Clubs and coaches need a partner that feeds practice balls for an hour without tiring. One throwing head isn't enough: players must learn to read a topspin ball followed at once by a backspin ball, and a single head can't change over between two shots. The product is a floor-standing table tennis ball robot with two throwing heads. It stands behind the end of a standard table, indoors and dry, in ordinary hall dust.

The coach sets height, elevation and kind of spin by hand. From a wired control box he chooses the ball speeds, the rate, the placing across the table and the head for each ball. One person moves the robot across the hall and parks it in a store. Cracked balls will get in, and they must come out without taking the feeder apart.

| Item | Target or limit |
|---|---|
| Volume | 1,500 a year |
| Ball | 40 mm, 2.7 g |
| Balls held | at least 80 |
| Rate | 80 a minute to one head, 60 when the heads alternate |
| Ball speed | 5 to 15 m/s |
| Spin | about any axis square to the flight |
| Height of throw, heads level | 1,000 to 1,120 mm, stepless |
| Elevation of each head | 8° down to 35° up |
| Sideways sweep, powered | 17° each way, side to side between two balls |
| Parked size, without control box and leads | 500 wide, 600 deep, 1,200 mm high |
| Mass | 22 kg at most |
| Stability | no tipping on a 10° slope, wheels chocked, in any setting |
| Supply | 230 V, IEC C14 inlet, 150 W in play |
| Stop | one key cuts power to every motor, even if a controller hangs |

**Design reasoning**

**One queue for two heads**

The rate sets the clock. At 80 balls a minute I have 0.75 s per ball, and at 60 with alternating heads 1 s. In that time the robot must deliver a ball, change heads and sweep 34°.

A hopper above the heads would feed by gravity. But the heads, parked at full tilt, can reach about 1,100 mm, and a hopper 183 mm tall on top breaks the 1,200 mm limit. So the hopper goes low in front, with its rim at 565 mm, and a feeder pushes the balls up a tube as a touching queue. The hopper's inside is about 5.8 litres. At 55% filling and 33.5 ml a ball, that is about 95 balls.

Two feeders with two tubes would need no switch. But tubes 63 mm either side of the turning axis would each shift 63 × 2 sin 10° = 22 mm in a 20° sweep, so the balls' way would have to flex. One tube on the axis stays put. I take one feeder and a gate above the turning joint.

The feed wheel has four pockets. A worm gearmotor (60 rpm, 0.6 N m) drives a countershaft, and a 24:60 toothed belt brings the wheel to 24 rpm, or 96 balls a minute. About 1.4 N m at the 48 mm pocket radius pushes with 29 N. Some 25 balls standing in the raised column weigh only 0.66 N, so the rest is there for friction and bad balls. A spring leaf keeps the column from falling back. Balls also bridge over a hopper's throat, so a pair of mitre gears driven by the countershaft turns a wire finger there. It runs low, below the balls' middles, and lifts them.

In a touching queue a flap has no gap to swing into. The gate is therefore a drum of 43 mm radius with a ball way through it, pivoted inside the queue. The ball in it swings along, and the drum's rim holds back the balls of the shut branch. It is free to swing while that ball's middle stands 24 to 32 mm from the axis, so an infrared eye in each branch stops the feeder at 28. I allow 0.2 s for the 60° swing. With 0.625 s for a ball, alternating heads get about 73 a minute.

**Rising and turning round the balls**

For height, a 45 × 1.5 mm aluminium tube slides in a 50 × 2.3 mm riser. The 42 mm bore leaves the ball 1 mm all round, so no clamping screw may dent it. Instead the riser is slit behind, and a die-cast ring closes it on the inner tube with one M5 screw. At the top of the 160 mm travel, 102 mm of tube is still inside. If someone slackens the ring carelessly, an O-ring in the riser's cap should still carry the head: I estimate 70 N of drag against 52 N of weight. Dust, grease or wear can eat that margin, so a gas spring between the cabinet's roof and the pan housing must carry the weight. Its force and its ends have to be worked out with the wider diverter's weight, and so that the column doesn't shoot up when the heads are lifted off.

A 12 mm rod, 80 mm behind the riser, stops the lifting part from turning. At the sweep's peak torque of 2.3 N m it sees 29 N. A 16 mm tube behind it carries the harness up and down.

The sweep runs on two thin 50 × 65 mm bearings round the ball way. The heads, about 2.4 kg at 130 mm forward, load them with 3.1 N m. Over 24 mm between bearing centres that is 130 N each, little for this size. With the diverter the inertia is about 0.06 kg m². Reaching 120°/s in 0.1 s takes 1.3 N m. A NEMA 17 stepper through a 25:150 gear pair gives 1.8. Side to side, 34° takes about 0.4 s.

**The throw**

One wheel against a pad would tie spin to speed. Three wheels would steer the spin electrically, but they add a motor per head, and the brief accepts hand setting. I use two wheels per head: their mean speed throws, their difference spins. The whole barrel turns 90° either way in its collar to choose the spin's direction.

Each wheel is 51 mm across and sits directly on a small brushed motor. For 15 m/s it needs 5,600 rpm; with the most spin, one wheel stands and the other needs 11,200. Motors wound for 18,000 would drive the rims at 48 m/s if a switch failed. So these idle at 12,000, or 32 m/s, and still give their full 20 mN m at about 8,300. The gap is 37 mm, so the soft tyres give 3 mm in all and press with about 25 N at most. Contact lasts 23 mm of travel. The ball's 0.30 J then needs 13 N, or 6.5 N per wheel against a mean pressure near 17 N: a friction coefficient of 0.4. The tyre is moulded round the hub's rim and through twelve holes in its web, because rubber alone would grow off the hub at speed.

Each head tilts on two studs between nylon cheeks. It weighs about 1 kg, centred some 60 mm ahead, so it needs 0.6 N m of holding. An acetal washer at 16.25 mm mean radius with friction 0.2 needs 185 N of clamping, easy for a 45 mm knob on M6. An open-wound spring duct leads the balls from the diverter into the barrel. Its 34 turns of 2 mm wire are 68 mm long when solid, and the inside of its bend keeps 74 at the highest tilt.

**Base and making**

The feeder sits between two 2 mm steel plates, laser cut and bent, which also locate the bearings and the tube clamps. Under them is a sand-cast iron chassis with four arms, on four castors with brakes: at this volume a pattern is cheap to keep, and the iron puts weight where it helps. Covers, tracks, channel and the heads' collars, cheeks and brackets are injection mouldings with mostly 2.5 mm walls and draft. The Y-channel and the gate are each made of two identical halves, so one mould serves both. The pan housing is a gravity die casting, bored for its bearings. Shafts, studs and barrels are turned.

**Power and leads**

The four wheel motors take 4.4 A at full load, and the feeder is held to 0.8 A. A 24 V, 8.4 A supply covers that and leaves 3.2 A for the sweep and the electronics, with the gate moving only while the feeder rests. Each wheel motor may draw 3 A while it speeds up, 12 A for four, so the controller must start them in turn. The stop key has a wire of its own to a latch and relay ahead of all seven drives. A pulled control lead drops the relay too. Two harnesses hang in loops between housing and diverter, and the motor leads unplug under the lid.

**Building and clearing a jam**

The feeder is built between its plates and bolted to the chassis. The steel band slides on from the side, followed by cap, hopper, riser, column, diverter and the finished heads. For a cracked ball, the right cover comes off with five screws, an 80 × 42 mm hatch with two, and the spring leaf with one.

**Against the brief**

- Volume: met; every process suits 1,500 a year.
- Ball: met; the rigid ways are at least 41.5 mm wide.
- Balls held: met, about 95 by calculation.
- Rate: met, 96 a minute to one head and about 73 alternating; the gate's 0.2 s is to be tested.
- Ball speed: rim speed is ample, with full torque up to 8,300 rpm against the 5,600 needed. With the most spin, at 11,200 rpm, a motor has about 5 W left, and the balls take about 1 W. But 12,000 is only 7% more, and motors and supplies vary: one that idles 10% slow, at 10,800, reaches at most 14.4 m/s with the most spin. So the motors must idle faster, above 11,200 / 0.9 = 12,450 rpm, and the tyres' spin test must rise to suit. Grip at 15 m/s is to be tested, as the most spin asks the faster wheel for 11 N and a coefficient of 0.64, and so is the speed with the most spin, and a steady 1,900 rpm for 5 m/s.
- Spin: missed while both heads play at like elevations. Side by side, each turns only about 39° one way and 45° the other; for its whole turn its neighbour must first be tilted and turned aside. Both can't stand at full sidespin side by side: 2 × 76.5 mm of reach against 126 mm between them. Wider spacing would cost inertia and width. They must still move apart, to 2 × 92 = 184 mm plus play, as a turning head reaches 92 mm; the diverter and the sweep's torque have to be worked out anew.
- Height: met, 976 to 1,136 mm.
- Elevation: met, 10° down to 40° up.
- Sweep: the angle is met, 20° each way. The 0.4 s for 34° holds for the heads as drawn, and must be checked for the wider spacing.
- Parked size: met, about 490 mm wide and 571 deep over swung castors, at most about 1,100 high.
- Mass: met as drawn, about 20.6 kg by calculation. That leaves 1.4 kg for ballast, the gas spring and the wider diverter. Whether that is enough, with the casting's scatter, has to be worked out.
- Stability: to be tested. I estimate 21°, with the castors 400 mm apart both across and along. A front pair 126 mm apart, with a rear pair 332 mm apart and 78 mm further forward, would tip at 12°, or at a sideways push of about 16 N at the raised heads. Here 196 N of weight stands 169 mm behind the front wheels' line, so a forward push at 1,136 mm starts to tip it at 196 × 169 / 1,136 = 29 N. Sideways it takes about 31 N, and to the rear 35 N. That is still no hard shove. Across, the 500 mm leave the castors hardly more room. Along, the front pair could still stand 80 mm further forward, under the hopper, and a forward push would then take about 196 × 249 / 1,136 = 43 N, but sideways it stays at 31 N. 1.4 kg of ballast would add only 2 N. How hard a shove the heads must stand from any side, and what more that takes, has to be worked out.
- Supply: 230 V and C14 met. The 150 W is to be tested as an average, since four wheel motors at full load take 106 W and the feeder up to 19 W, and the sweep, the electronics and the supply's own loss come on top. If it is exceeded, the wheel motors' current must be limited further.
- Control box: its keys and the displays' windows are drawn, but the displays and the boards' circuits and programs aren't.
- Stop: planned, but not shown until those are made and tested with a hung controller. The wheels coast down, though, and there is no separate emergency stop button. Both stay open: the nip is 37 mm inside the muzzle, in a finger's reach, so a risk assessment must settle whether a brake, a guard or a button is added.
- Cracked balls: met in the feeder's lower run, through the hatch. Whether the motor can drive one wedged at the feed wheel's front on to there is to be tested. Higher up, a ball can't come back past the spring leaf, which reaches 13 mm into the 43 mm way and leaves 30 for a 40 mm ball. So the leaf is screwed on outside the right plate and draws out through a window, and the whole 43 mm is free. Whether a flexible rod from the muzzle then brings every ball down is to be tested.
- An hour's play in hall dust: not shown. The heat of the wheel motors and the supply has to be worked out, and dust on the infrared eyes tested.
- Moving by one person: to be tested; it has castors but no handle.

One more weak spot remains. A failed switch lets a wheel run up to its idle speed, 32 m/s at the rim, and motors and supplies vary. So the tyres must pass a spin test at 15,000 rpm, or 40 m/s, and higher still with the faster motors, before release.

The model below still lacks these changes, and all hold up its release:
- For safety: gas spring, and what a shove at the heads and the risk assessment of nip and stop still demand.
- For the brief: head spacing, faster wheel motors, the displays, and the boards' circuits and programs.

design.py (build123d, millimetres) builds the pieces and their assembly, and ends with product, the parts list, where each made piece names the folder of its shop programs. Its other words: bodies: what moves as one, the first standing still; joins: how the copies of a body hold; joints: a tree, each at 0 in the pose drawn; stops: copies that meet at the end of a range; couples: gears, screws, belts and cables; springs: their two ends; cables: drawn only; order: each copy with the way it comes from, and how far; show: about six seconds of the product at work; beside: lies by the product; yearly: how many are made in a year; spec: the ratings, loads, sizes and flows of such a product; drives: what moves each axis; tools: tool points with their payload. Part 1 of 4:

FILE: design.py
"""Twin-head table tennis ball robot. It throws toward -y; the origin lies on the floor under the riser."""
import functools
import math

from build123d import *


# ---- General
WALL, DRAFT, RIB_DRAFT = 2.5, 1, 0.5  # mouldings
SHEET, BEND_R = 2, 2  # steel frame
BALL, PASSAGE = 40, 43  # the ball, and its way
SEAT, SLIP = 0.01, 0.02  # a pressed bearing ring sits so tight; a shaft is so far under size in a hub
GLUE, BOND = 0.1, 0.03  # play of a bonded seat: moulded, machined
TUBE_PLAY = 0.25  # of a socket on drawn, anodised tube
FLAT_DEPTH, FLAT_L = 0.5, 10  # under a set screw; all set screws go in with thread-locker
CLEAR = {2.2: 2.5, 2.9: 3.2, 3: 3.4, 4: 4.5, 3.5: 4, 5: 5.5, 6: 6.6}  # clearance holes
PILOT = {2.2: 1.7, 2.9: 2.3, 3.5: 2.8}  # for thread-forming screws
PITCH = {3: 0.5, 4: 0.7, 5: 0.8, 6: 1, 8: 1.25}
CLINCH = {3: (4.2, 6.3, 1.5), 4: (5.4, 7.9, 2), 5: (6.4, 8.7, 2)}  # self-clinching nuts: shank, body, height
CUT = Mode.SUBTRACT

# ---- Chassis and castors
DECK, CHASSIS_H, CHASSIS_WALL, CHASSIS_EDGE = 80, 16, 6, 5.5
CHASSIS_HALF = [(60, 206, 100), (228, 190, 22), (228, 136, 22), (47, 112, 70), (47, -190, 30), (228, -212, 22), (228, -266, 22), (89, -282, 100)]
CASTORS = [(s * x, y) for x, y in ((200, -238), (200, 163)) for s in (-1, 1)]  # across, as far out as the parked size allows, against tipping
CASTOR_D, CASTOR_W, CASTOR_TRAIL = 48, 36, 14
CASTOR_BOSS, CASTOR_SEAT, CASTOR_THREAD, CHASSIS_EARTH = 22, 60, 12, (0, 45)
FOOT_BOLTS = [(s * 16, y) for s in (-1, 1) for y in (-225, -70, 90)]
BAND_BOLTS = [(s * 16, y) for y in (-263, 129) for s in (-1, 1)]

# ---- Cabinet; places on its sides are (y, z)
FRONT, REAR, ROOF, BAND_W = -277, 143, 311, 60
FRONT_R, REAR_R, BAND_FOOT = 52, 9, 24
PLATE_X, PLATE_GAP, PLATE_FOOT, FOOT_SPAN = 28, 7, 22, (-245, 110)
NECK_Y, STIR_Y, ROD_Y, CONDUIT_Y = -191, -131, 80, 105
TUBE_D, TUBE_WALL, TUBE_FOOT = 50, 2, 266
CLAMP_L, CLAMP_Z, CLAMP_H, CLAMP_BOLT, CLAMP_SLIT, CLAMP_THREAD = 80, 286, 40, 32, 1, 14
CLAMP_FIXINGS = [(s * CLAMP_BOLT, -12) for s in (-1, 1)]  # M5, from the side plate
CLAMP_SCREWS = [(y + u, CLAMP_Z + v) for y in (0, NECK_Y) for u, v in CLAMP_FIXINGS]
CLAMP_BOLTS = {side: [(y + side * CLAMP_BOLT, CLAMP_Z) for y in (0, NECK_Y)] for side in (-1, 1)}
SKIRT_H, PANEL_H, RELIEF_H, BULGE_H, RELIEF_SLOPE = 16, 26, 31, 37, 15  # levels of a side cover
PANEL = [(130, 112, 7), (130, 277, 7), (-120, 277, 7), (-120, 112, 7)]
RELIEF = [(133, 103, 7), (133, 177, 7), (-58, 177, 14), (-58, 292, 8), (-196, 292, 14), (-290, 103, 66)]
BULGE = [(-55, 236, 7), (-55, 295, 7), (-183, 295, 10), (-183, 202, 34), (-122, 202, 26), (-98, 236, 16)]
BADGE, BADGE_D, BADGE_FACE, BADGE_SPIGOT = (STIR_Y, 239), 55, 42, 44
VENT, VENT_PITCH, VENT_COUNT, VENT_AT = (18, 2), (23, 4.4), (3, 12), (77, 141)
LEFT_COVER_SCREWS = [(120, 293), (-252, 262), (-242, 95), (102, 93)]
RIGHT_COVER_SCREWS, RIGHT_COVER_BOLT = [(102, 293), (-238, 282), (-222, 93), (70, 92.5)], (-250, 185)
CAP_TOP, CAP_REAR, STIR_BOSS_D, STIR_BOSS_TOP, CAP_SCREWS = 364, 118, 36, 384, [(0, -62), (0, 46)]
INLET_Z, INLET_CUT, INLET_SCREWS, INLET_DEPTH = 112, (48, 28), 40, 45  # IEC 60320 C14 with its boot, below the conduit's travel
SOCKET_AT, SOCKET_D = (14, 165), 16  # GX16
SUPPLY_AT, SUPPLY_SIZE, SUPPLY_HOLES = (25, 140), (194, 55, 26), [(-90, 0), (90, 0)]
SUPPLY_SCREWS = [(SUPPLY_AT[0] + u, SUPPLY_AT[1] + v) for u, v in SUPPLY_HOLES]
SERVICE_WINDOW, BAND_EARTH = (-114, -50, 222, 290, 8), (0, 232)
BOARD_AT, BOARD_SIZE, BOARD_T, STANDOFF = (35, 155), (140, 90), 1.6, 8
BOARD_HOLES = [(i * (BOARD_SIZE[0] / 2 - 5), j * (BOARD_SIZE[1] / 2 - 5)) for i in (-1, 1) for j in (-1, 1)]
PLUGS = {"supply": (-55, -5), "counter": (-60, -27), "feed": (-54, 35), "control": (-40, 35), "home": (-25, 35), "left": (-4, 35), "right": (24, 35), "pan": (44, 35)}  # side entry, at the board's edges
DC_WAY, MAINS_WAY, HARNESS_WAY, EARTH_STUD, WAY_D = (-62, 195), (114, 228), (58, 250), (92, 200), 22

# ---- Feeder
FEED, FEED_R, FEED_W, FEED_HUB, POCKET_R, POCKET_D, POCKETS, DRUM_R = (NECK_Y, 170), 67, 8, 15, 48, 42, 4, 70
ELBOW_R, TRACK_RIB, TRACK_BOSS = 64, 2.9, 10
RUN_Z = FEED[1] - DRUM_R + PASSAGE / 2
TRACK_BOLTS = [(-226, 244), (-250, 112), (-100, 153), (-32, 215), (32, 215), (-14, 104)]
FEED_EYE, CHECK_AT, CHECK_LEAF = (-225, 136), (0, 208), (10, 12, 43, 30, 0.3)  # leaf: width, foot, blade, angle, thickness; its screw lies clear above the main board
COUNTER, FEED_SHAFT_D, FEED_JOURNAL, SHAFT_D, FEED_PIN_AT = (STIR_Y, 249), 10, 8, 6, 10
PULLEY_TEETH, BELT_PITCH, BELT_W, BELT_X = (24, 60), 3, 9, -36
FEED_MOTOR_SCREWS = [(u, v) for u in (-9, 24) for v in (-9, 9)]
MITRE_M, MITRE_Z, MITRE_FACE, MITRE_WEB, MITRE_HUB, MITRE_BACK, MITRE_PIN = 1.5, 16, 5.5, 12.4, 12.4, 23, 19
MITRE_PLAY, MITRE_THRUST = 0.17, (8.2, PLATE_X - 1)  # each tooth is so much thin; diameter and end of the boss that bears on the bearing
BUSH_SEAT, BUSH_L, BUSH_FLANGE, BLOCK_L, BLOCK_SCREWS, BLOCK_THREAD = 10, 10, 2, 25, (-8, 8), 10
HATCH_Y, HATCH, HATCH_SCREWS = -130, (80, 42), (-51, 51)  # a ball comes out through it
STIR_TOP, STIR_HUB, HUB_BORE, HUB_DEPTH, STIR_THREAD = 453, (14, 15), 6.05, 10.5, 8  # the hub stands just over the hopper's collar
FINGER_D, FINGER_SEAT, FINGER_AT, FINGER = 3, 3.03, 3, (40, 30, 14, 35, 6)  # tail, arm, tip, bend, radius; both ends pass below the balls' middles and lift them

# ---- Hopper: rings of half width, front y, rear y, z at the front, z at the rear, fullness
HOPPER = [(104, -360, -72, 562, 562, 4.6), (103, -358, -73, 533, 519, 4.6), (101, -354, -75, 507, 472, 4.5), (97, -347, -79, 492, 450, 4.3),
          (86, -332, -88, 481, 439, 3.9), (64, -291, -110, 462, 433, 3), (44, -246, -140, 442, 429, 2.2), (33, -226, -157, 428, 423, 2),
          (29, -220, -162, 413, 413, 2), (27.9, -218.9, -163.1, 399, 399, 2), (26.9, -217.9, -164.1, 382, 382, 2)]
NECK_TOP, RIM_TOP, RIM_H, RIM_LIP = 401, 565, 17, 9

# ---- Column and pan unit
RISER_TOP, RISER_WALL, CAP_SKIRT, UPPER_D, UPPER_WALL, UPPER_FOOT, LIFT = 692, 2.3, 6, 45, 1.5, 430, 160
RISER_SLIT, SLIT_FOOT = 3, 555  # behind, so that the lock ring closes the riser on the upper tube
DRAG_CORD, DRAG_GROOVE = 2.5, (49.2, 3.4)  # O-ring in the riser cap, squeezed 16%: it drags with about 70 N, and the lift weighs 52 N
ROD_D, CONDUIT_D, CONDUIT_WALL, ROD_FOOT, CONDUIT_FOOT, COLUMN_TOP = 12, 16, 1.5, 140, 149, 716
RING_Z, RING_H, RING_D, RING_LOCK, RING_PAD, RING_EAR, RING_JAW, RING_SLIT = 613, 30, 58, 15, 29.3, 35, 10, 2
CLIP_Y, CLIP_D, CLIP_WALL, CLIP_SEAT, CLIP_SCREWS = -47, 30, 3, 8, (-6, 6)
PAN_FOOT, PAN_TOP, PAN_D, SOCKET_TOP, ARM_W, ARM_REAR, ARM_TOP = 698, 755, 84, 718, 50, 128, 748
PAN_BEARING, PAN_BORE, PAN_SEAT, THUMB_Z, SLEEVE_BORE = (50, 65, 7), 65.02, 724, 742, 42  # 6810, its outer ring a push fit in an H7 bore
LEAD_IN, THUMB_DOG, SPACER_GROOVE = 0.8, (4, 2), (62, 4.2)  # the thumb screw's dog point holds the spacer, and so the head, down
PINION_GUARD, PINION_GUARD_T = [(42, -6, 4), (122, -6, 3), (122, 14, 2), (66, 14, 2), (62, 7, 2), (42, 7, 4)], 1.5  # in y, and z over its screws
PINION_GUARD_Z, PINION_GUARD_SCREWS = 741, [(50, 0), (106, 0)]
FLANGE_D, FLANGE_SCREWS = 72, [(31, 0), (0, 31), (-31, 0), (0, -31)]
PAN_RANGE, PINION_Z, SECTOR_Z, SECTOR_TEETH, GEAR_W, FLAG_R = 20, 25, 150, 21, 8, 57  # module 1
STEPPER_Y = (PINION_Z + SECTOR_Z) / 2
STEPPER_SCREWS = [(i * 15.5, STEPPER_Y + j * 15.5) for i in (-1, 1) for j in (-1, 1)]  # NEMA 17
TRAY_TOP, TRAY_W, TRAY_FRONT, TRAY_REAR, TRAY_H, TRAY_T = 768, 90, 62, 152, 16, 3
TRAY_SCREWS, TRAY_THREAD, TRAY_PEGS = [(-17, 119), (17, 119)], 12, [(-19, 82), (19, 82)]
HOOD_SCREWS, HOOD_W, HOOD_SILL, HOOD_LOW, HOOD_HIGH = [(s * 37.5, y) for s in (-1, 1) for y in (76, 138)], 66, 10, 41, 62
HOME_Y, LOOP_HOLES, LOOP_D = 47, [(-11, 58), (11, 58)], 11
BUMPERS = [(-51, 797), (51, 797)]  # on the box's back: they meet the drive cover 2 degrees past the pan's range

# ---- Diverter
BOX_FOOT, BOX_TOP, LID_TOP, BOX_W, BOX_FRONT, BOX_REAR, BOX_R, BOX_EDGE, BOX_LIP = 764, 896, 902, 210, -46, 42, 19, 8, 3
HEAD_X, POSTS, POST_D = 63, [(i * 84, j * 28.5) for i in (-1, 1) for j in (-1, 1)], 8
LEAD_HOLES, LEAD_BUSH, DROP_HOLES, DROP_BUSH = [(-HEAD_X, 868), (HEAD_X, 868)], 11, [(-64, -22), (64, -22)], 22  # each passes the plug of its lead
FORK_FOOT, FORK_TOP, FORK_BOLT, FORK_CROTCH, PLUG_WELL = BOX_FOOT + WALL, LID_TOP - 3, (42, 774), 855, 76
# The gate is a drum with a way through it. It swings about a point inside the queue, so the ball in it goes along, and its rim holds the shut branch's balls.
# It swings freely while that ball's middle stands 24 to 32 from the axis; an eye in each branch stops the feeder at GATE_REST
GATE_Z, GATE_R, GATE_RANGE, GATE_WING, GATE_REST, GATE_ARM = 792, 43, 30, 72, 28, 28
GATE_LONG, GATE_SHORT, STEM_LOW, STEM_HIGH = (23.5, 2.3), 12, 11, 2  # in each half one wall's tip (aside, along) reaches past the other half's stem wall, so no ball drops between them
GATE_PLAY, TRUNNION, GATE_SCREW, EYE_REACH, EYE_D = 0.3, (12, 31), (29, 22), 28.5, 6
GATE_PLATE_Y, GATE_PLATE_SCREWS, GATE_MOTOR_OFFSET, GATE_MOTOR_PCD = -60, [(-29, 800), (29, 800)], 7, 31
DRUM_Z, DRUM_D, DRUM_L, NOSE, NOSE_L, KEEL = 818, 104, 24, (65, 67), 91, (38, 47.5, 84)  # keel: width, depth, length
PLINTH, COVER_VENT, COVER_VENT_PITCH, COVER_VENT_COUNT = (3, 4), (1.7, 26), 3.3, 11  # plinth round the nose: width, height
KEEL_SCREWS = (40, 68)

# ---- Heads; along a barrel, sizes run from the tilt axis
PIVOT, TILT, TILT_LOW, TILT_HIGH, SPIN_RANGE = (-85, 976), 4, -10, 40, 90  # tilts are over the level
COLLAR_R, COLLAR_BACK, COLLAR_FACE, EAR_R, EAR_X, EAR_T, PEG_R, SPIN_PEG_R = 36, 4, 26, 18, 36.3, 4.3, 11, 29.8
TILT_PEG, PEG_CORE, STOP_RIB = 6, 2.5, 3.4
WASHER_T, CHEEK_T, CHEEK_BOSS_T, CHEEK_R, CHEEK_FOOT, CHEEK_SCREWS = 0.8, 8.5, 14, 19, (21, -23), (6, -14)
CHEEK_X = EAR_X + WASHER_T
TRIM = [(15, 904.5, 1.5), (-48, 959.5, 3), (-55, 953, 3), (-19, 904.5, 2)]
STUD_D, KNOB_D, KNOB_T = 8, 45, 13
DUCT_BORE, DUCT_WIRE, DUCT_TURNS, DUCT_R, DUCT_END = 44.4, 2, 34, 66, -2  # 68 long when solid; at the highest tilt the insides of its bends are 74
DUCT_NECK, DUCT_GRIP = 43.2, 0.4  # its last turn is wound closer and runs in the barrel's groove; its first turns are twisted into a socket so much too small
BARREL_D, BARREL_BORE, JOURNAL_D, SPIGOT_D, BARREL_BACK, MUZZLE = 50, 41.5, 48, 44.2, -7, 107
DIAL_R, DIAL_BACK, DIAL_FACE, DIAL_PIN, ORING_AT = 33.5, COLLAR_FACE + 0.1, 34, 29.5, 16
NIP, WHEEL_Y, WHEEL_D, WHEEL_W, TYRE_T, WINDOW = 70, 44, 51, 15, 4, (44, 19)
BLOCK_SPAN, BLOCK_W, BLOCK_TOP, BRACKET_SCREWS = (-27, 32), 24, 34, (-13, 19)  # from the nip, rearward
FLANGE_Z, FLANGE_T, GUARD_R, GUARD_FACE, GUARD_POST_R = 25.2, 3.3, 32.5, -13, 29.2
CUP_R, CUP_Z, SHROUD_R, SHROUD_TOP, MOTOR_CAP_T, CAP_SCREW_R = 21, 10, 24, 55.5, 6.5, 20.8
MOTOR_D, MOTOR_L, MOTOR_PILOT, MOTOR_SCREWS, MOTOR_SHAFT = 35.8, 42, 13, 25, 3.175  # 540-size face
CATCH_AT, CATCH_TURN, CATCH_LEAF = 39, -45, (6, 7, 17, 24, 0.3)

# ---- Control box, about the middle of its panel
PAD_W, PAD_D, PAD_TOP_H, PAD_FRONT_H, PAD_WEDGE, PAD_LEAN, PAD_TURN, PAD_AT = 166, 112, 12, 33, 6, 27, -15, (-173, -89)
FILM, FILM_T, PAD_BOARD, PAD_BOARD_Z, KEY_D = (154, 100), 0.3, (154, 100), -7.2, 5.4
KEYS = ([(x, y) for x in (-44, 60) for y in (40, 31, 16, 7, -8, -17)] + [(22, 40), (22, 31), (-18, 17), (6, 17), (-21, 2), (21, 2)]
        + [(x, -22) for x in (-18, 0, 18)] + [(11.5 * k, -36) for k in range(-5, 6)])
DIGITS, DIGIT = [(x, y) for x in (-62, 42) for y in (35, 11, -12)] + [(x, 35) for x in (-18, -6, 6)], (10.6, 13.6)
STOP_KEY = (0, -22)
PAD_SCREWS = [(i * 72, j * 45) for i in (-1, 1) for j in (-1, 1)]
PAD_POSTS = [(-32, 22), (31, 22), (-32, -26), (32, -26), (0, 0), (-72, -2), (72, -2), (-6, 46)]
PAD_PLUG = (-33, 0)  # under the board
HANGER_W, HANGER_T, HANGER_Y, HANGER_SCREWS = 120, 1.5, 22, [(-45, 30), (45, 30)]


# ================================================================ Sketches and features
def polar(r, degrees, centre=(0, 0)):
    return centre[0] + r * math.cos(math.radians(degrees)), centre[1] + r * math.sin(math.radians(degrees))


def lean(height, degrees=DRAFT):
    """How far a drafted wall moves over its height."""
    return abs(height) * math.tan(math.radians(degrees))


def disc(d, *places):
    with BuildSketch() as sketch:
        with Locations(*(places or [(0, 0)])):
            Circle(d / 2)
    return sketch.sketch


def slab(w, h, r=0, *places, turn=0):
    with BuildSketch() as sketch:
        with Locations(*(places or [(0, 0)])):
            if 2 * r >= min(w, h):
                SlotOverall(max(w, h), min(w, h), rotation=turn + 90 * (h > w))
            elif r:
                RectangleRounded(w, h, r, rotation=turn)
            else:
                Rectangle(w, h, rotation=turn)
    return sketch.sketch


def span(x0, x1, y0, y1, r=0):
    return slab(abs(x1 - x0), abs(y1 - y0), r, ((x0 + x1) / 2, (y0 + y1) / 2))


def path(*points):
    """A closed outline of lines; a point (x, y, "arc") is the middle of an arc between its neighbours."""
    with BuildSketch() as sketch:
        with BuildLine():
            for before, point, after in zip(points[-1:] + points[:-1], points, points[1:] + points[:1]):
                if len(point) == 3:
                    ThreePointArc(before, point[:2], after)
                elif len(after) == 2 and math.dist(point, after) > 1e-6:
                    Line(point, after)
        make_face()
    return sketch.sketch


def rounded(corners, grow=0):
    """The points, for path(), of a polygon of corners (x, y, radius) whose edges are moved out by grow."""
    spots = [Vector(*c[:2]) for c in corners]
    sense = math.copysign(1, sum(a.cross(b).Z for a, b in zip(spots, spots[1:] + spots[:1])))
    points = []
    for k, corner in enumerate(corners):
        come, go = (spots[k] - spots[k - 1]).normalized(), (spots[(k + 1) % len(spots)] - spots[k]).normalized()
        out = Vector(come.Y + go.Y, -come.X - go.X) * (sense / (1 + come.dot(go)))
        tip, half = spots[k] + out * grow, math.acos(come.dot(go)) / 2
        if len(corner) < 3:
            points.append((tip.X, tip.Y))
            continue
        r = max(corner[2] + grow * math.copysign(1, sense * come.cross(go).Z), 0.5)
        a, b, c = tip - come * (r * math.tan(half)), tip + (go - come).normalized() * (r / math.cos(half) - r), tip + go * (r * math.tan(half))
        points += [(a.X, a.Y), (b.X, b.Y, "arc"), (c.X, c.Y)]
    return points


def outline(corners, grow=0):
    return path(*rounded(corners, grow))


def arc_band(r0, r1, a0, a1, centre=(0, 0)):
    middle = (a0 + a1) / 2
    return path(polar(r1, a0, centre), (*polar(r1, middle, centre), "arc"), polar(r1, a1, centre),
                polar(r0, a1, centre), (*polar(r0, middle, centre), "arc"), polar(r0, a0, centre))


def d_hole(d, flat):
    """A round with one flat, toward +y."""
    x = math.sqrt(d * d / 4 - flat * flat)
    return path((-x, flat), (0, -d / 2, "arc"), (x, flat))


def merged(*sketches, less=()):
    with BuildSketch() as sketch:
        for one in sketches:
            add(one)
        for one in less:
            add(one, mode=CUT)
    return sketch.sketch


def rise(sketch, z0, z1, taper=0, mode=Mode.ADD, on=Plane.XY, edge=0):
    """Extrudes a sketch from z0 to z1 over the plane 'on'. It narrows by taper degrees, and its far edge is rounded by edge."""
    solids = []
    for face in sketch.faces():
        with BuildPart() as feature:
            extrude(face, abs(z1 - z0), dir=(0, 0, 1))
            if taper:
                draft(feature.faces().sort_by(Axis.Z)[1:-1], Plane.XY, taper)
            if edge:
                fillet(feature.faces().sort_by(Axis.Z)[-1].outer_wire().edges(), edge)
        solid = feature.part.solid()
        solids.append(on.location * Pos(0, 0, z0) * (solid if z1 > z0 else solid.mirror(Plane.XY)))
    add(solids, mode=mode)


def spin(profile, mode=Mode.ADD, places=((0, 0),), on=Plane.XY):
    """Revolves a profile of (radius, z) about the z axis of the plane 'on', at each place."""
    with BuildPart() as feature:
        revolve(Plane.XZ * path(*profile).face(), Axis.Z)
    add([on.location * Pos(*place) * feature.part for place in places], mode=mode)


def bore(d, places, z0, z1, on=Plane.XY):
    rise(disc(d, *places), z0, z1, mode=CUT, on=on)


def cored(d, places, mouth, end, on=Plane.XY):
    """A moulded hole: d at its end, and wider at its mouth by the draft."""
    rise(disc(d + 2 * lean(end - mouth, RIB_DRAFT), *places), mouth, end, RIB_DRAFT, CUT, on)


def axle_hole(d, z0, z1, drilled):
    """Cored under size from both ends, then drilled."""
    if drilled:
        return bore(d, ORIGIN, z0, z1)
    for mouth in (z0, z1):
        cored(d - 0.8, ORIGIN, mouth, (z0 + z1) / 2)


def tapped(d, places, z0, z1, on=Plane.XY):
    """A blind thread from z0 to z1, drilled three pitches deeper."""
    way, core = math.copysign(1, z1 - z0), (d - PITCH[d]) / 2
    end = z1 + way * 3 * PITCH[d]
    spin([(0, z0), (d / 2, z0), (d / 2, z1), (core, z1), (core, end), (0, end + way * 0.6 * core)], CUT, places, on)


def turned(profile):
    with BuildPart() as part:
        spin(profile)
    return part.part


def tube(d, wall, length):
    with BuildPart() as part:
        rise(disc(d), 0, length)
        bore(d - 2 * wall, [(0, 0)], 0, length)
    return part.part


def strip(points, t, radii):
    """The section of a bent strip along the middle line 'points', with the inside radius of each bend."""
    spots, sides = [Vector(*p) for p in points], []
    for side in (1, -1):
        corners = []
        for k, spot in enumerate(spots):
            come = (spots[max(k, 1)] - spots[max(k, 1) - 1]).normalized()
            go = (spots[k + 1] - spot).normalized() if k + 1 < len(spots) else come
            at = spot + Vector(-come.Y - go.Y, come.X + go.X) * (side * t / 2 / (1 + come.dot(go)))
            corners.append((at.X, at.Y, radii[k - 1] + t * (side * come.cross(go).Z < 0)) if 0 < k < len(spots) - 1 else (at.X, at.Y))
        sides += corners[::side]
    return outline(sides)


def half_tooth(teeth, module, r, play):
    """Half the angle of a 20 degree involute tooth at radius r, in degrees."""
    involute = lambda a: math.tan(a) - a
    base = teeth * module / 2 * math.cos(math.radians(20))
    return math.degrees((math.pi / 2 - play / module) / teeth + involute(math.radians(20)) - involute(math.acos(min(base / r, 1))))


def spur_teeth(teeth, which, first, play):
    """Points for path(): the teeth 'which' of a module 1 gear whose tooth 0 points to 'first' degrees."""
    pitch, points = teeth / 2, []
    for k in which:
        at = lambda r, side: polar(r, first + 360 * k / teeth + side * half_tooth(teeth, 1, r, play))
        low = max(pitch - 1.25, pitch * math.cos(math.radians(20)))
        points += [at(pitch - 1.25, -1), at(low, -1), (*at(pitch, -1), "arc"), at(pitch + 1, -1), at(pitch + 1, 1), (*at(pitch, 1), "arc"), at(low, 1), at(pitch - 1.25, 1)]
    return points


def facing(origin, z, x=None):
    """A place whose z axis points along z."""
    return Plane(origin, x_dir=x or ((0, 1, 0) if abs(z[0]) > 0.9 * math.hypot(*z) else tuple(Vector(1, 0, 0) - Vector(z).normalized() * Vector(z).normalized().X)), z_dir=z).location


def radial(degrees, z):
    """The plane whose normal points away from the z axis, at that angle and height."""
    return Plane((0, 0, z), x_dir=(0, 0, 1), z_dir=(*polar(1, degrees), 0))


ORIGIN = [(0, 0)]


# ================================================================ Chassis and cabinet
def make_chassis(drilled=True):
    plan = CHASSIS_HALF + [(-x, y, r) for x, y, r in reversed(CHASSIS_HALF)]
    foot, under = DECK - CHASSIS_H, DECK - CHASSIS_WALL
    with BuildPart() as part:
        rise(outline(plan), under, DECK, 2, edge=CHASSIS_EDGE)
        rise(outline(plan), under, foot, 2)
        with BuildPart(mode=CUT):
            rise(outline(plan, -CHASSIS_WALL), foot, under, 2, edge=3)
            for y in (CASTORS[0][1], -160, CASTORS[2][1]):  # cross ribs; two run along the arms, through the castors' bosses
                rise(span(-240, 240, y - 3, y + 3), under, foot + 1, 3, CUT)
        rise(disc(CASTOR_BOSS, *CASTORS), under, CASTOR_SEAT, 3)
        if drilled:
            tapped(8, CASTORS, CASTOR_SEAT, CASTOR_SEAT + CASTOR_THREAD)
            bore(4, [CHASSIS_EARTH], foot, DECK)  # M4
            bore(CLEAR[5], FOOT_BOLTS + BAND_BOLTS, foot, DECK)
    return part.part


PLATE_LOW, PLATE_FRONT, PLATE_REAR, PLATE_TOP = DECK + SHEET + BEND_R, FRONT + PLATE_GAP, REAR - 13, ROOF - PLATE_GAP
PLATE_EDGE = [(PLATE_FRONT, PLATE_LOW + 2, 3), (FOOT_SPAN[0], PLATE_LOW + 2), (FOOT_SPAN[0], PLATE_LOW), (FOOT_SPAN[1], PLATE_LOW), (FOOT_SPAN[1], PLATE_LOW + 2),
              (PLATE_REAR, PLATE_LOW + 2, 3), (PLATE_REAR, PLATE_TOP, 4), (PLATE_FRONT, PLATE_TOP, FRONT_R - PLATE_GAP)]
SEATS = (13 - SEAT, 16 - SEAT)  # the plates' holes that are reamed for bearings


def side_plate(side):
    """In (y, z, x). Its foot is bent inward."""
    face, low, middle = side * PLATE_X, PLATE_LOW, PLATE_X + SHEET / 2
    along = Plane((0, 0, 0), x_dir=(0, 0, 1), z_dir=(-1, 0, 0))  # sketches in (x, z), extruded toward -y
    with BuildPart() as part:
        rise(outline(PLATE_EDGE), face, face + side * SHEET)
        rise(strip([(side * middle, low + 1), (side * middle, DECK + SHEET / 2), (side * (PLATE_X + SHEET - PLATE_FOOT), DECK + SHEET / 2)], SHEET, [BEND_R]),
             -FOOT_SPAN[1], -FOOT_SPAN[0], on=along)
        bore(CLINCH[5][0], [(y, -x) for x, y in FOOT_BOLTS if x * side > 0], DECK, DECK + SHEET, Plane((0, 0, 0), x_dir=(1, 0, 0), z_dir=(0, 1, 0)))
        for d, places in plate_holes(side):
            bore(d, places, face, face + side * SHEET)
        for window in plate_windows(side):
            rise(window, face, face + side * SHEET, mode=CUT)
    return part.part


def plate_holes(side):
    both = [(SEATS[1], [FEED]), (WAY_D, [DC_WAY]), (11, CLAMP_BOLTS[side]), (CLEAR[5], CLAMP_SCREWS), (4.2, BLOCK_FIXINGS)]
    if side < 0:
        return both + [(SEATS[0], [COUNTER]), (WAY_D, [MAINS_WAY]), (CLEAR[4], TRACK_BOLTS + [EARTH_STUD]), (CLINCH[3][0], SUPPLY_SCREWS), (CLEAR[3.5], LEFT_COVER_SCREWS)]
    return both + [(14, [COUNTER]), (WAY_D, [HARNESS_WAY, (ROD_Y, ROD_STOP)]), (CLINCH[4][0], TRACK_BOLTS + RIGHT_COVER_SCREWS + [RIGHT_COVER_BOLT] + HATCH_FIXINGS),
                   (8, LEFT_COVER_SCREWS + [FEED_EYE]), (CLEAR[3], [(COUNTER[0] + u, COUNTER[1] + v) for u, v in FEED_MOTOR_SCREWS]), (4.2, STANDOFFS),
                   (CLINCH[3][0], [CHECK_AT, FEED_EYE_SCREW])]


def plate_windows(side):
    """A hand and key reach the feed motor's screws, its coupling and the mitre gears through the left plate, and a jammed ball through the right one.
    The non-return catch draws out through the right plate's second window, so that balls can come back down."""
    if side < 0:
        return [span(*SERVICE_WINDOW)]
    return [slab(HATCH[0] + 1, HATCH[1] + 1, 6.5, (HATCH_Y, RUN_Z)), span(-7, 7, CHECK_AT[1] + 6, CHECK_AT[1] + 50, 2)]


STANDOFFS = [(BOARD_AT[0] + u, BOARD_AT[1] + v) for u, v in BOARD_HOLES]
FEED_EYE_SCREW = (FEED_EYE[0] + 12, FEED_EYE[1])
HATCH_FIXINGS = [(HATCH_Y + u, RUN_Z) for u in HATCH_SCREWS]
BLOCK_FOOT = COUNTER[1] + MITRE_THRUST[1] + BUSH_FLANGE
BLOCK_FIXINGS = [(STIR_Y + u, BLOCK_FOOT + BUSH_L / 2) for u in BLOCK_SCREWS]


def make_left_plate():
    return side_plate(-1)


def make_right_plate():
    return side_plate(1)


BAND_LINE = [(FRONT + BAND_FOOT, DECK + SHEET / 2), (FRONT + SHEET / 2, DECK + SHEET / 2), (FRONT + SHEET / 2, ROOF - SHEET / 2),
             (REAR - SHEET / 2, ROOF - SHEET / 2), (REAR - SHEET / 2, DECK + SHEET / 2), (REAR - BAND_FOOT, DECK + SHEET / 2)]
BAND_RADII = [BEND_R, FRONT_R - SHEET, REAR_R - SHEET, BEND_R]
ROOF_HOLES = [(TUBE_D + 0.6, [(0, 0), (0, NECK_Y)]), (ROD_D + 1, [(0, ROD_Y)]), (CONDUIT_D + 1, [(0, CONDUIT_Y)]), (CLINCH[4][0], CAP_SCREWS)]
ROOF_SLOT = SHAFT_D + 2  # the band slides on past the stirrer rod; cap and cover hide the slot
INLET_HOLES = [(0, INLET_Z + s * INLET_SCREWS / 2) for s in (-1, 1)]
REAR_HOLES = [(CLINCH[3][0], INLET_HOLES), (SOCKET_D + 0.2, [SOCKET_AT]), (CLEAR[4], [BAND_EARTH])]


def make_band():
    with BuildPart() as part:
        rise(strip(BAND_LINE, SHEET, BAND_RADII), -BAND_W / 2, BAND_W / 2, on=Plane.YZ)
        for d, places in ROOF_HOLES:
            bore(d, places, ROOF - SHEET, ROOF)
        rise(slab(BAND_W + ROOF_SLOT, ROOF_SLOT, ROOF_SLOT / 2, (BAND_W / 2, STIR_Y)), ROOF - SHEET, ROOF, mode=CUT)
        bore(CLINCH[5][0], BAND_BOLTS, DECK, DECK + SHEET)
        rise(slab(*INLET_CUT, 2, (0, INLET_Z)), -REAR, SHEET - REAR, mode=CUT, on=Plane.XZ)
        for d, places in REAR_HOLES:
            bore(d, places, -REAR, SHEET - REAR, Plane.XZ)
    return part.part


def clamp_section():
    """Half of a split block."""
    end, gap = math.sqrt(TUBE_D ** 2 - CLAMP_SLIT ** 2) / 2, CLAMP_SLIT / 2
    return path((gap, end), (TUBE_D / 2, 0, "arc"), (gap, -end), (gap, -CLAMP_L / 2), (PLATE_X, -CLAMP_L / 2), (PLATE_X, CLAMP_L / 2), (gap, CLAMP_L / 2))


def make_tube_clamp():
    """Each half is screwed to a side plate, and its bolt draws the other half toward it."""
    with BuildPart() as part:
        rise(clamp_section(), -CLAMP_H / 2, CLAMP_H / 2)
        bore(CLEAR[6], [(CLAMP_BOLT, 0)], 0, PLATE_X, Plane.YZ)
        tapped(6, [(-CLAMP_BOLT, 0)], CLAMP_SLIT / 2, CLAMP_SLIT / 2 + CLAMP_THREAD, Plane.YZ)
        tapped(5, CLAMP_FIXINGS, PLATE_X, PLATE_X - CLAMP_THREAD, Plane.YZ)
    return part.part


@functools.cache
def cover_body(wall):
    """A side cover's outer body, or with a wall the room inside it; in (y, z, height over the rim)."""
    skirt = [(REAR, DECK + 1, 9), (REAR, ROOF, REAR_R), (FRONT, ROOF, FRONT_R), (FRONT, DECK + 1, 9)]
    with BuildPart() as part:
        rise(outline(skirt, -wall), 0, SKIRT_H - wall, 3, edge=6.5 - wall)
        for shape, root, top in ((PANEL, 8, PANEL_H), (RELIEF, 7, RELIEF_H), (BULGE, 9, BULGE_H)):
            rise(outline(shape, 1 + lean(top - wall - root, RELIEF_SLOPE) - wall * 0.8), root, top - wall, RELIEF_SLOPE, edge=6 - wall)
    return part.part


def side_cover(screws, hole):
    with BuildPart() as part:
        add(cover_body(0))
        add(cover_body(WALL), mode=CUT)
        for at, height in screws:
            rise(disc(8.5, at), height - WALL, PLATE_X + SHEET - BAND_W / 2, DRAFT)
            cored(hole, [at], *((height, 0) if hole > 4 else (0, height - 4)))
        with BuildSketch(mode=Mode.PRIVATE) as vents:
            with Locations(VENT_AT), GridLocations(*VENT_PITCH, *VENT_COUNT):
                Rectangle(*VENT)
        rise(vents.sketch, RELIEF_H - WALL, RELIEF_H, mode=CUT)
    return part.part


def make_left_cover():
    with BuildPart() as part:
        add(side_cover([(at, SKIRT_H) for at in LEFT_COVER_SCREWS], PILOT[3.5] - 0.1))
        bore(BADGE_SPIGOT, [BADGE], BULGE_H - WALL, BULGE_H)
        mirror(about=Plane.XY, mode=Mode.REPLACE)
    return part.part


def make_right_cover():  # its relief mirrors the left one's
    return side_cover([(at, SKIRT_H) for at in RIGHT_COVER_SCREWS] + [(RIGHT_COVER_BOLT, RELIEF_H)], CLEAR[4])


def make_badge_ring():
    r, face, spigot = BADGE_D / 2, BADGE_FACE / 2, (BADGE_SPIGOT - GLUE) / 2
    return turned([(r, 0), (r - 1.2, 2.8, "arc"), (r - 4, 4), (face + 0.2, 4), (face + 0.1, 1), (face - 2, 1), (face - 1.9, -3), (spigot - 0.4, -3), (spigot, -2.4), (spigot, 0)])


def make_badge_disc():
    r = BADGE_FACE / 2
    return turned([(0, 0), (r, 0), (r - 0.05, 1.6), (r / 2, 2.5, "arc"), (2, 2.8), (0, 2.8)])


def make_top_cap():
    half, under = BAND_W / 2, CAP_TOP - WALL
    plan = [(-half, CAP_REAR, 6), (half, CAP_REAR, 6), (half, NECK_Y - half, half), (-half, NECK_Y - half, half)]
    with BuildPart() as part:
        rise(outline(plan), ROOF, CAP_TOP, DRAFT, edge=1.5)
        rise(disc(STIR_BOSS_D, (0, STIR_Y)), CAP_TOP, STIR_BOSS_TOP, DRAFT, edge=1.5)
        rise(disc(CONDUIT_D + 5, (0, CONDUIT_Y)), CAP_TOP, CAP_TOP + 8, DRAFT)
        rise(outline(plan, -WALL), ROOF, under, DRAFT, CUT)
        rise(disc(STIR_BOSS_D - 2 * WALL, (0, STIR_Y)), under, STIR_BOSS_TOP - WALL, DRAFT, CUT)
        for d, y, top in ((ROD_D, ROD_Y, CAP_TOP), (CONDUIT_D, CONDUIT_Y, CAP_TOP + 8)):  # guide sleeves
            rise(disc(d + 5, (0, y)), under, CAP_TOP - 18, RIB_DRAFT)
            rise(disc(d + 0.3 + 2 * lean(top - CAP_TOP + 18, RIB_DRAFT), (0, y)), CAP_TOP - 18, top, RIB_DRAFT, CUT)
        rise(disc(15, (0, STIR_Y)), STIR_BOSS_TOP - WALL, STIR_BOSS_TOP - 8, DRAFT)
        bore(BUSH_SEAT + GLUE, [(0, STIR_Y)], STIR_BOSS_TOP - 8, STIR_BOSS_TOP)
        bore(TUBE_D + 0.3, [(0, 0), (0, NECK_Y)], under, CAP_TOP)
        rise(disc(15.5, *CAP_SCREWS), under, ROOF, DRAFT)
        rise(disc(11, *CAP_SCREWS), CAP_TOP, ROOF + 3, DRAFT, CUT)
        bore(CLEAR[4], CAP_SCREWS, ROOF, ROOF + 3)
    return part.part


# ================================================================ Feeder
def track_walls():
    """The three walls of the ball track in (y, z): the outer one, the inner one, and the stripper that lifts the ball out of its pocket."""
    half, rib, elbow = PASSAGE / 2, TRACK_RIB, (-ELBOW_R, RUN_Z + ELBOW_R)
    reach = lambda r, off: math.sqrt(r * r - off * off)

    def outer(t):
        r, e = DRUM_R + t, ELBOW_R + half + t
        return [(NECK_Y - half - t, TUBE_FOOT), (NECK_Y - half - t, FEED[1] + reach(r, half + t)), (*polar(r, 180, FEED), "arc"), polar(r, 270, FEED),
                polar(e, 270, elbow), (*polar(e, 315, elbow), "arc"), polar(e, 0, elbow), (half + t, TUBE_FOOT)]

    def inner(t):
        r, e, roof = DRUM_R + t, ELBOW_R - half - t, RUN_Z + half + t
        return [(NECK_Y + half + t, TUBE_FOOT), (NECK_Y + half + t, FEED[1] + reach(r, half + t)), (*polar(r, 20, FEED), "arc"), (NECK_Y + reach(r, FEED[1] - roof), roof),
                polar(e, 270, elbow), (*polar(e, 315, elbow), "arc"), polar(e, 0, elbow), (-half - t, TUBE_FOOT)]

    floor = path(*outer(rib + 1), *inner(rib + 1)[::-1])
    stripper = span(NECK_Y + 14, NECK_Y + reach(DRUM_R, FEED[1] - RUN_Z - half) + 2, RUN_Z + half + 0.1, RUN_Z + half + rib - 0.1)
    return floor, path(*outer(0), *outer(rib)[::-1]), path(*inner(0), *inner(rib)[::-1]), stripper


def track_half():
    floor, outer, inner, stripper = track_walls()
    half, back = PASSAGE / 2, PASSAGE / 2 + WALL
    with BuildPart() as part:
        rise(merged(floor, disc(TRACK_BOSS + 12, *TRACK_BOLTS)), half, back)
        rise(outer, half, 0, RIB_DRAFT)
        rise(inner, half, 0, RIB_DRAFT)
        rise(stripper, half, FEED_W / 2 + 1.5, RIB_DRAFT)
        rise(disc(TRACK_BOSS, *TRACK_BOLTS), half, 0, RIB_DRAFT)
        rise(disc(TRACK_BOSS, *TRACK_BOLTS), back, PLATE_X, DRAFT)
        cored(CLEAR[4], TRACK_BOLTS, 0, half)
        cored(CLEAR[4], TRACK_BOLTS, PLATE_X, half)
        bore(FEED_SHAFT_D + 2, [FEED], half, back)
        bore(8, [FEED_EYE], half, back)
        rise(span(-7, 7, CHECK_AT[1] + 14, CHECK_AT[1] + 50, 2), half, back, mode=CUT)  # window of the non-return catch
    return part.part


def make_right_track():
    with BuildPart() as part:
        add(track_half())
        rise(slab(*HATCH, 6, (HATCH_Y, RUN_Z)), PASSAGE / 2, PASSAGE / 2 + WALL, mode=CUT)
    return part.part


def make_left_track():
    with BuildPart() as part:
        add(track_half())
        mirror(about=Plane.XY, mode=Mode.REPLACE)
    return part.part


def make_hatch():
    """A hollow plug on a flange; its floor lies flush with the track's side."""
    depth, (length, height) = PLATE_X + SHEET - PASSAGE / 2, HATCH
    with BuildPart() as part:
        rise(merged(slab(length + 8, height + 8, 10), slab(2 * HATCH_SCREWS[1] + 14, 14, 7)), 0, WALL, DRAFT)
        rise(slab(length - 0.2, height - 0.2, 6), 0, -depth, DRAFT)
        rise(slab(length - 2 * WALL, height - 2 * WALL, 3.5), WALL, WALL - depth, DRAFT, CUT, edge=1)
        bore(CLEAR[4], [(u, 0) for u in HATCH_SCREWS], 0, WALL)
    return part.part


def feed_wheel_plan(grow):
    """Pockets with a flared mouth, so that the ball drops in and is pushed out."""
    points, r = [], POCKET_D / 2 - grow
    for k in range(POCKETS):
        turn = 45 + 360 * k / POCKETS
        seat, mouth = polar(POCKET_R, turn), 24 - math.degrees(grow / FEED_R) * 1.3
        points += [polar(FEED_R + grow, turn - mouth), polar(r, turn - 105, seat), (*polar(r, turn + 180, seat), "arc"), polar(r, turn + 105, seat),
                   polar(FEED_R + grow, turn + mouth), (*polar(FEED_R + grow, turn + 180 / POCKETS), "arc")]
    return path(*points)


def make_feed_wheel(drilled=True):
    with BuildPart() as part:
        for way in (1, -1):
            rise(feed_wheel_plan(0), 0, way * FEED_W / 2, DRAFT)
            rise(feed_wheel_plan(-WALL), way * FEED_W / 2, way * 1.5, DRAFT, CUT)
            rise(disc(FEED_SHAFT_D + 6.5), 0, way * FEED_HUB, DRAFT)
        axle_hole(FEED_SHAFT_D + 0.05, -FEED_HUB, FEED_HUB, drilled)
        if drilled:
            bore(3, [(0, FEED_PIN_AT)], -10, 10, Plane.XZ)
    return part.part


FEED_SHOULDER, FEED_ENDS = PLATE_X - 1.1, (-55, 34)


def journal(d, end):
    """A shaft's end toward -z: pulley and bearing slip on, and the bearing's ring is set in retaining compound."""
    r = (d - BOND) / 2
    return [(0, end), (r - 0.5, end), (r, end + 0.5)]


def screw_flat(d, end, way):
    """Cuts the flat for a set screw, toward -y, from a shaft's end along 'way'."""
    rise(span(-d, d, FLAT_DEPTH - d / 2, -d), end, end + way * FLAT_L, mode=CUT)


def make_feed_shaft():
    r, seat, (left, right), shoulder = FEED_SHAFT_D / 2, (FEED_JOURNAL - BOND) / 2, FEED_ENDS, FEED_SHOULDER
    with BuildPart() as part:
        spin([*journal(FEED_JOURNAL, left), (seat, -shoulder), (r - 0.3, -shoulder), (r, 0.3 - shoulder), (r, shoulder - 0.3), (r - 0.3, shoulder),
              (seat, shoulder), (seat, right - 0.5), (seat - 0.5, right), (0, right)])
        screw_flat(FEED_JOURNAL, left, 1)
        bore(3, [(0, FEED_PIN_AT)], -10, 10, Plane.XZ)
    return part.part


COUNTER_ENDS, COUPLING = (-55, 27), (14, 14, 14, 21)  # coupling: diameter, where it begins, depth of its bore, place of the set screw
COUPLING_NECK = (10, 8)  # under the stirrer's gear: diameter, where it begins


def make_countershaft():
    r, (d, start, depth, screw), (neck, root), (left, right) = (SHAFT_D - BOND) / 2, COUPLING, COUPLING_NECK, COUNTER_ENDS
    with BuildPart() as part:
        spin([*journal(SHAFT_D, left), (r, root), (neck / 2 - 0.5, root), (neck / 2, root + 0.5), (neck / 2, start), (d / 2 - 0.5, start), (d / 2, start + 0.5),
              (d / 2, right - 0.5), (d / 2 - 0.5, right), (0, right)])
        spin([(0, right), (SHAFT_D / 2, right), (SHAFT_D / 2, right - depth), (0, right - depth - 1.8)], CUT)
        bore(4, ORIGIN, 0, d / 2, radial(90, screw))  # M4
        bore(2, [(0, -MITRE_PIN)], -10, 10, Plane.XZ)
        screw_flat(SHAFT_D, left, 1)
    return part.part


MITRE_DISC = MITRE_M * (MITRE_Z / 2 + 1.25 / math.sqrt(2))  # the face that the teeth stand on


def make_mitre_gear(drilled=True):
    """Straight bevel teeth toward the apex at the origin; their form is that of the spur gear on the back cone."""
    pitch, virtual = MITRE_M * MITRE_Z / 2, MITRE_Z * math.sqrt(2)
    cone = pitch * math.sqrt(2)
    on_back = lambda h, s=1: ((pitch + h / math.sqrt(2)) * s, (pitch - h / math.sqrt(2)) * s)  # (radius, z) of a point h over the pitch cone

    def section(z):
        points = []
        for k in range(MITRE_Z):
            at = lambda h, side: polar(on_back(h)[0] * z / on_back(h)[1], 360 * k / MITRE_Z + side * math.sqrt(2) * half_tooth(virtual, MITRE_M, cone + h, MITRE_PLAY))
            root, low, tip = -1.25 * MITRE_M, -0.65 * MITRE_M, 1.1 * MITRE_M
            points += [at(root, -1), at(low, -1), (*at(0.3, -1), "arc"), at(tip, -1), at(tip, 1), (*at(0.3, 1), "arc"), at(low, 1), at(root, 1)]
        return Plane.XY.offset(z) * path(*points).face()

    toe = 1 - MITRE_FACE / cone
    heel, back = on_back(MITRE_M), MITRE_DISC + 1
    with BuildPart() as part:
        loft([section(6), section(back - 1)], ruled=True)
        spin([(0, on_back(-1.25 * MITRE_M, toe)[1]), on_back(-1.25 * MITRE_M, toe), on_back(MITRE_M, toe), (heel[0] - 0.6, heel[1] - 0.5), (heel[0] - 0.5, back - 1), (0, back - 1)], Mode.INTERSECT)
        rise(disc(2 * heel[0] - 0.6), back - 1, back + 0.5, DRAFT)
        rise(disc(MITRE_HUB), back + 0.5, MITRE_BACK, DRAFT)
        rise(disc(MITRE_THRUST[0]), MITRE_BACK, MITRE_THRUST[1], RIB_DRAFT)
        rise(disc(12.8), 6, MITRE_WEB, DRAFT, CUT)
        axle_hole(SHAFT_D + 0.05, MITRE_WEB, MITRE_THRUST[1], drilled)
        if drilled:
            bore(2, [(0, MITRE_PIN)], -10, 10, Plane.XZ)
    return part.part


def shaft_profile(d, z0, z1, edge=0.5):
    return [(0, z0), (d / 2 - edge, z0), (d / 2, z0 + edge), (d / 2, z1 - edge), (d / 2 - edge, z1), (0, z1)]


def make_stirrer_block():
    """It holds the stirrer's lower bush between the side plates, which carry the countershaft too."""
    with BuildPart() as part:
        rise(slab(2 * PLATE_X, BLOCK_L), 0, BUSH_L)
        bore(BUSH_SEAT, ORIGIN, 0, BUSH_L)
        for side in (-1, 1):
            tapped(4, [(u, BUSH_L / 2) for u in BLOCK_SCREWS], side * PLATE_X, side * (PLATE_X - BLOCK_THREAD), Plane.YZ)
    return part.part


STIR_FOOT, STIR_CLIP = 10, BLOCK_FOOT + BUSH_L + 0.1  # the rod's foot stands so far over the countershaft's axis
FINGER_OFF = SHAFT_D / 2 - FLAT_DEPTH + FINGER_SEAT / 2  # the finger crosses the rod's flat, and is the hub's key


def make_stirrer_rod():
    top, z = STIR_TOP - COUNTER[1], STIR_CLIP - COUNTER[1]
    with BuildPart() as part:
        spin(shaft_profile(SHAFT_D, STIR_FOOT, top))
        spin([(2, z - 0.05), (4, z - 0.05), (4, z + 0.75), (2, z + 0.75)], CUT)  # DIN 6799 4
        screw_flat(SHAFT_D, top, -1)
        tapped(3, ORIGIN, top, top - STIR_THREAD)
        bore(2, [(0, MITRE_PIN)], -10, 10, Plane.XZ)
    return part.part


def make_stirrer_hub():
    (d, h), r, way = STIR_HUB, HUB_BORE / 2, CLEAR[3] / 2
    with BuildPart() as part:
        spin([(r, 0), (d / 2 - 0.5, 0), (d / 2, 0.5), (d / 2, h - 2), (d / 2 - 2, h), (way, h), (way, HUB_DEPTH + 0.6 * (r - way)), (r, HUB_DEPTH)])
        bore(FINGER_SEAT, [(-FINGER_OFF, FINGER_AT)], -d, d, Plane.YZ)
    return part.part


def make_stirrer_finger():
    tail, arm, tip, bend, r = FINGER
    with BuildPart() as part:
        with BuildLine():
            FilletPolyline((-tail, 0), (arm, 0), polar(tip, bend, (arm, 0)), radius=r)
        with BuildSketch(Plane.YZ.offset(-tail)):
            Circle(FINGER_D / 2)
        sweep()
    return part.part


LEAF_HOLE = 3.2


def leaf_line(size):
    _, foot, blade, angle, t = size
    return [(-foot / 2, t / 2), (foot / 2 + 2, t / 2), polar(blade, -angle, (foot / 2 + 2, t / 2))]

def leaf(size):
    """A spring leaf along +x, screwed down at the origin; its blade is bent toward -z, or toward +z if its angle is negative."""
    w, t = size[0], size[4]
    with BuildPart() as part:
        rise(strip(leaf_line(size), t, [5 * t]), -w / 2, w / 2, on=Plane.XZ)
        bore(LEAF_HOLE, ORIGIN, 0, t)
    return part.part


def make_non_return_catch():
    return leaf(CHECK_LEAF)


# ================================================================ Hopper
def ring_wire(half, front, rear, z_front, z_rear, n):
    """A superellipse on a sloping plane."""
    points = []
    for k in range(32):
        c, s = polar(1, 360 * k / 32 - 90)
        r = (abs(c) ** n + abs(s) ** n) ** (-1 / n)
        points.append((half * r * c, (front + rear) / 2 + (rear - front) / 2 * r * s, (z_front + z_rear) / 2 + (z_rear - z_front) / 2 * r * s))
    return Wire(Edge.make_spline(points, periodic=True, parameters=list(range(33))))


def even(rings, count=36):
    """Rings at even steps, on curves that pass through the given ones and never overshoot them."""
    steps = [max(abs(v - u) for u, v in zip(a[:5], b[:5])) for a, b in zip(rings, rings[1:])]
    rates = [[(v - u) / h for u, v in zip(a, b)] for a, b, h in zip(rings, rings[1:], steps)]
    slopes = [rates[0], *([2 * p * q / (p + q) if p * q > 0 else 0 for p, q in zip(a, b)] for a, b in zip(rates, rates[1:])), rates[-1]]
    out = []
    for i in range(count):
        s, k = i * sum(steps) / (count - 1), 0
        while k < len(steps) - 1 and s > steps[k]:
            s, k = s - steps[k], k + 1
        t, h = s / steps[k], steps[k]
        out.append([(1 + 2 * t) * (1 - t) ** 2 * a + t * (1 - t) ** 2 * h * p + t * t * (3 - 2 * t) * b + t * t * (t - 1) * h * q
                    for a, b, p, q in zip(rings[k], rings[k + 1], slopes[k], slopes[k + 1])])
    return out


def hopper_room():
    """The rings of the inside: a wall's thickness square to the slope, and a shoulder for the neck in the spout."""
    rings = []
    for k, (half, front, rear, z_front, z_rear, n) in enumerate(HOPPER[:-3]):
        a, b = HOPPER[max(k - 1, 0)], HOPPER[k + 1]
        fore, aft = math.atan2(b[1] - a[1], a[3] - b[3]) * bool(k), math.atan2(a[2] - b[2], a[4] - b[4]) * bool(k)
        rings.append((half - WALL * math.cos((fore + aft) / 2), front + WALL * math.cos(fore), rear - WALL * math.cos(aft), z_front + WALL * math.sin(fore), z_rear + WALL * math.sin(aft), n))
    return rings + [(r, NECK_Y - r, NECK_Y + r, z, z, 2) for r, z in ((25.5, 414), (23.8, NECK_TOP))]


def make_hopper():
    foot = HOPPER[-1][3]
    with BuildPart() as part:
        add(Solid.make_loft([ring_wire(*ring) for ring in even(HOPPER)]))
        add(Solid.make_loft([ring_wire(*ring) for ring in even(hopper_room())]), mode=CUT)
        cored(TUBE_D + TUBE_PLAY, [(0, NECK_Y)], foot, NECK_TOP)
        spin([(0, 431), (6.2, 431), (6, 441), (0, 441)], places=[(0, STIR_Y)])  # collar round the stirrer rod
        bore(SHAFT_D + 1, [(0, STIR_Y)], 420, 445)
    return part.part


def make_hopper_rim():
    half, front, rear, top, _, n = HOPPER[0]
    foot, lip = RIM_TOP - RIM_H, RIM_TOP - RIM_LIP
    band = lambda *rows: Solid.make_loft([ring_wire(half + g, front - g, rear + g, z, z, n) for g, z in rows], ruled=True)
    with BuildPart() as part:
        add(band((3, foot), (2.7, RIM_TOP - 2), (2.1, RIM_TOP - 0.6), (0.7, RIM_TOP)))
        add(band((0.3, foot), (0.02, top)), mode=CUT)
        add(band((-WALL - 0.75, lip), (-WALL - 0.02, top)) - band((-WALL - 3.2, lip), (-WALL - 3, top)))
        add(band((-WALL - 3, top), (-WALL - 2.6, RIM_TOP - 1), (-WALL - 1.2, RIM_TOP)), mode=CUT)
    return part.part


def make_hopper_neck():
    return tube(TUBE_D, TUBE_WALL, NECK_TOP - TUBE_FOOT)


# ================================================================ Column and pan unit
LOCK_TURN, RING_SEAT = 180 + RING_LOCK, 5.2  # the ring screw's tip enters the riser's wall, and keeps the slack ring in its place


def make_riser():
    length = RISER_TOP - TUBE_FOOT
    with BuildPart() as part:
        add(tube(TUBE_D, RISER_WALL, length))
        rise(slab(2 * (RISER_TOP - SLIT_FOOT), RISER_SLIT, RISER_SLIT / 2), 0, TUBE_D, mode=CUT, on=radial(90, length))
        bore(RING_SEAT, ORIGIN, 0, TUBE_D, radial(LOCK_TURN, RING_Z - TUBE_FOOT))
    return part.part


def make_upper_riser():
    r, inner, length = UPPER_D / 2, UPPER_D / 2 - UPPER_WALL, COLUMN_TOP - UPPER_FOOT
    return turned([(inner, 0), (r - LEAD_IN, 0), (r, LEAD_IN), (r, length - 0.3), (r - 0.3, length), (inner, length)])


CONDUIT_MOUTH = 0.8  # countersunk, for the harness


def make_conduit():
    r, inner, length = CONDUIT_D / 2, CONDUIT_D / 2 - CONDUIT_WALL, COLUMN_TOP - CONDUIT_FOOT
    return turned([(inner + CONDUIT_MOUTH, 0), (r, 0), (r, length), (inner + CONDUIT_MOUTH, length), (inner, length - CONDUIT_MOUTH), (inner, CONDUIT_MOUTH)])


STOP_PIN = 4
ROD_STOP = ROOF - SHEET - LIFT - STOP_PIN / 2  # the cross pin that ends the lift


def make_guide_rod():
    with BuildPart() as part:
        spin(shaft_profile(ROD_D, ROD_FOOT, COLUMN_TOP))
        bore(STOP_PIN, [(0, ROD_STOP)], -ROD_D, ROD_D, Plane.YZ)
    return part.part


CLIP_BACK = CLIP_Y + CLIP_D / 2


def lock_ring_section(stock):
    """A ring with jaws behind, a pad for the ring screw, and in front the seat of the net clip."""
    return merged(disc(RING_D), span(-RING_JAW, RING_JAW, 20, RING_EAR + 6, 3), slab(8, 11, 1, polar(RING_PAD - 4, LOCK_TURN), turn=LOCK_TURN),
                  span(-CLIP_SEAT / 2, CLIP_SEAT / 2, CLIP_BACK - stock, -26), less=[disc(TUBE_D - 1), span(-1.5, 1.5, RING_D / 2 - 1.5, 60)])


def make_lock_ring(machined=True):
    with BuildPart() as part:
        for way in (1, -1):
            rise(lock_ring_section(0.6), 0, way * RING_H / 2, DRAFT)
        if machined:
            bore(TUBE_D, ORIGIN, -RING_H / 2, RING_H / 2)
            rise(span(-RING_SLIT / 2, RING_SLIT / 2, 0, RING_EAR), -RING_H / 2, RING_H / 2, mode=CUT)
            rise(slab(RING_D, RING_H), -CLIP_BACK, RING_D, mode=CUT, on=Plane.XZ)
            bore(3, [(0, z) for z in CLIP_SCREWS], 0, -CLIP_BACK, Plane.XZ)  # M3
            bore(5, ORIGIN, 0, RING_D, radial(LOCK_TURN, 0))  # M5
            bore(CLEAR[5], [(RING_EAR, 0)], -RING_JAW, 0, Plane.YZ)
            bore(5, [(RING_EAR, 0)], 0, RING_JAW, Plane.YZ)  # M5
    return part.part


def net_clip_section():
    r = CLIP_D / 2
    return merged(arc_band(r - CLIP_WALL, r - 0.1, -40, 220), span(-CLIP_SEAT / 2, CLIP_SEAT / 2, r - 2, r))


CLIP_SINK = (6.8, CLIP_D / 2 - CLIP_WALL + 0.1)  # ISO 10642 M3: diameter of the countersink, and how far from the pole's axis


def make_net_clip():
    """It takes the collecting net's pole."""
    (d, at), r = CLIP_SINK, CLEAR[3] / 2
    with BuildPart() as part:
        rise(net_clip_section(), -RING_H / 2, RING_H / 2)
        spin([(0, 1 - at), (d / 2 + 1, 1 - at), (r, r - d / 2 - at), (r, -CLIP_D), (0, -CLIP_D)], CUT, [(0, z) for z in CLIP_SCREWS], Plane.XZ)
    return part.part


def make_riser_cap():
    """Bonded on its front half only, so that the riser's slit can close."""
    r, socket, guide, top, (groove, h) = TUBE_D / 2, (TUBE_D + TUBE_PLAY) / 2, TUBE_D / 2 - RISER_WALL, PAN_FOOT - RISER_TOP, DRAG_GROOVE
    return turned([(socket + 0.1, -CAP_SKIRT), (r + 2.5, -CAP_SKIRT), (r + 2.3, top), (guide + 0.5, top), (guide, top - 0.8), (guide, h), (groove / 2 - 0.02, h), (groove / 2 + 0.02, 0), (socket, 0)])


# Sockets in the housing's foot: place, bore, and the bore of the shoulder that the tube or rod stops on
PAN_SOCKETS = [(0, UPPER_D + TUBE_PLAY, SLEEVE_BORE), (ROD_Y, ROD_D + 0.1, ROD_D - 3), (CONDUIT_Y, CONDUIT_D + TUBE_PLAY, CONDUIT_D - 2 * CONDUIT_WALL)]
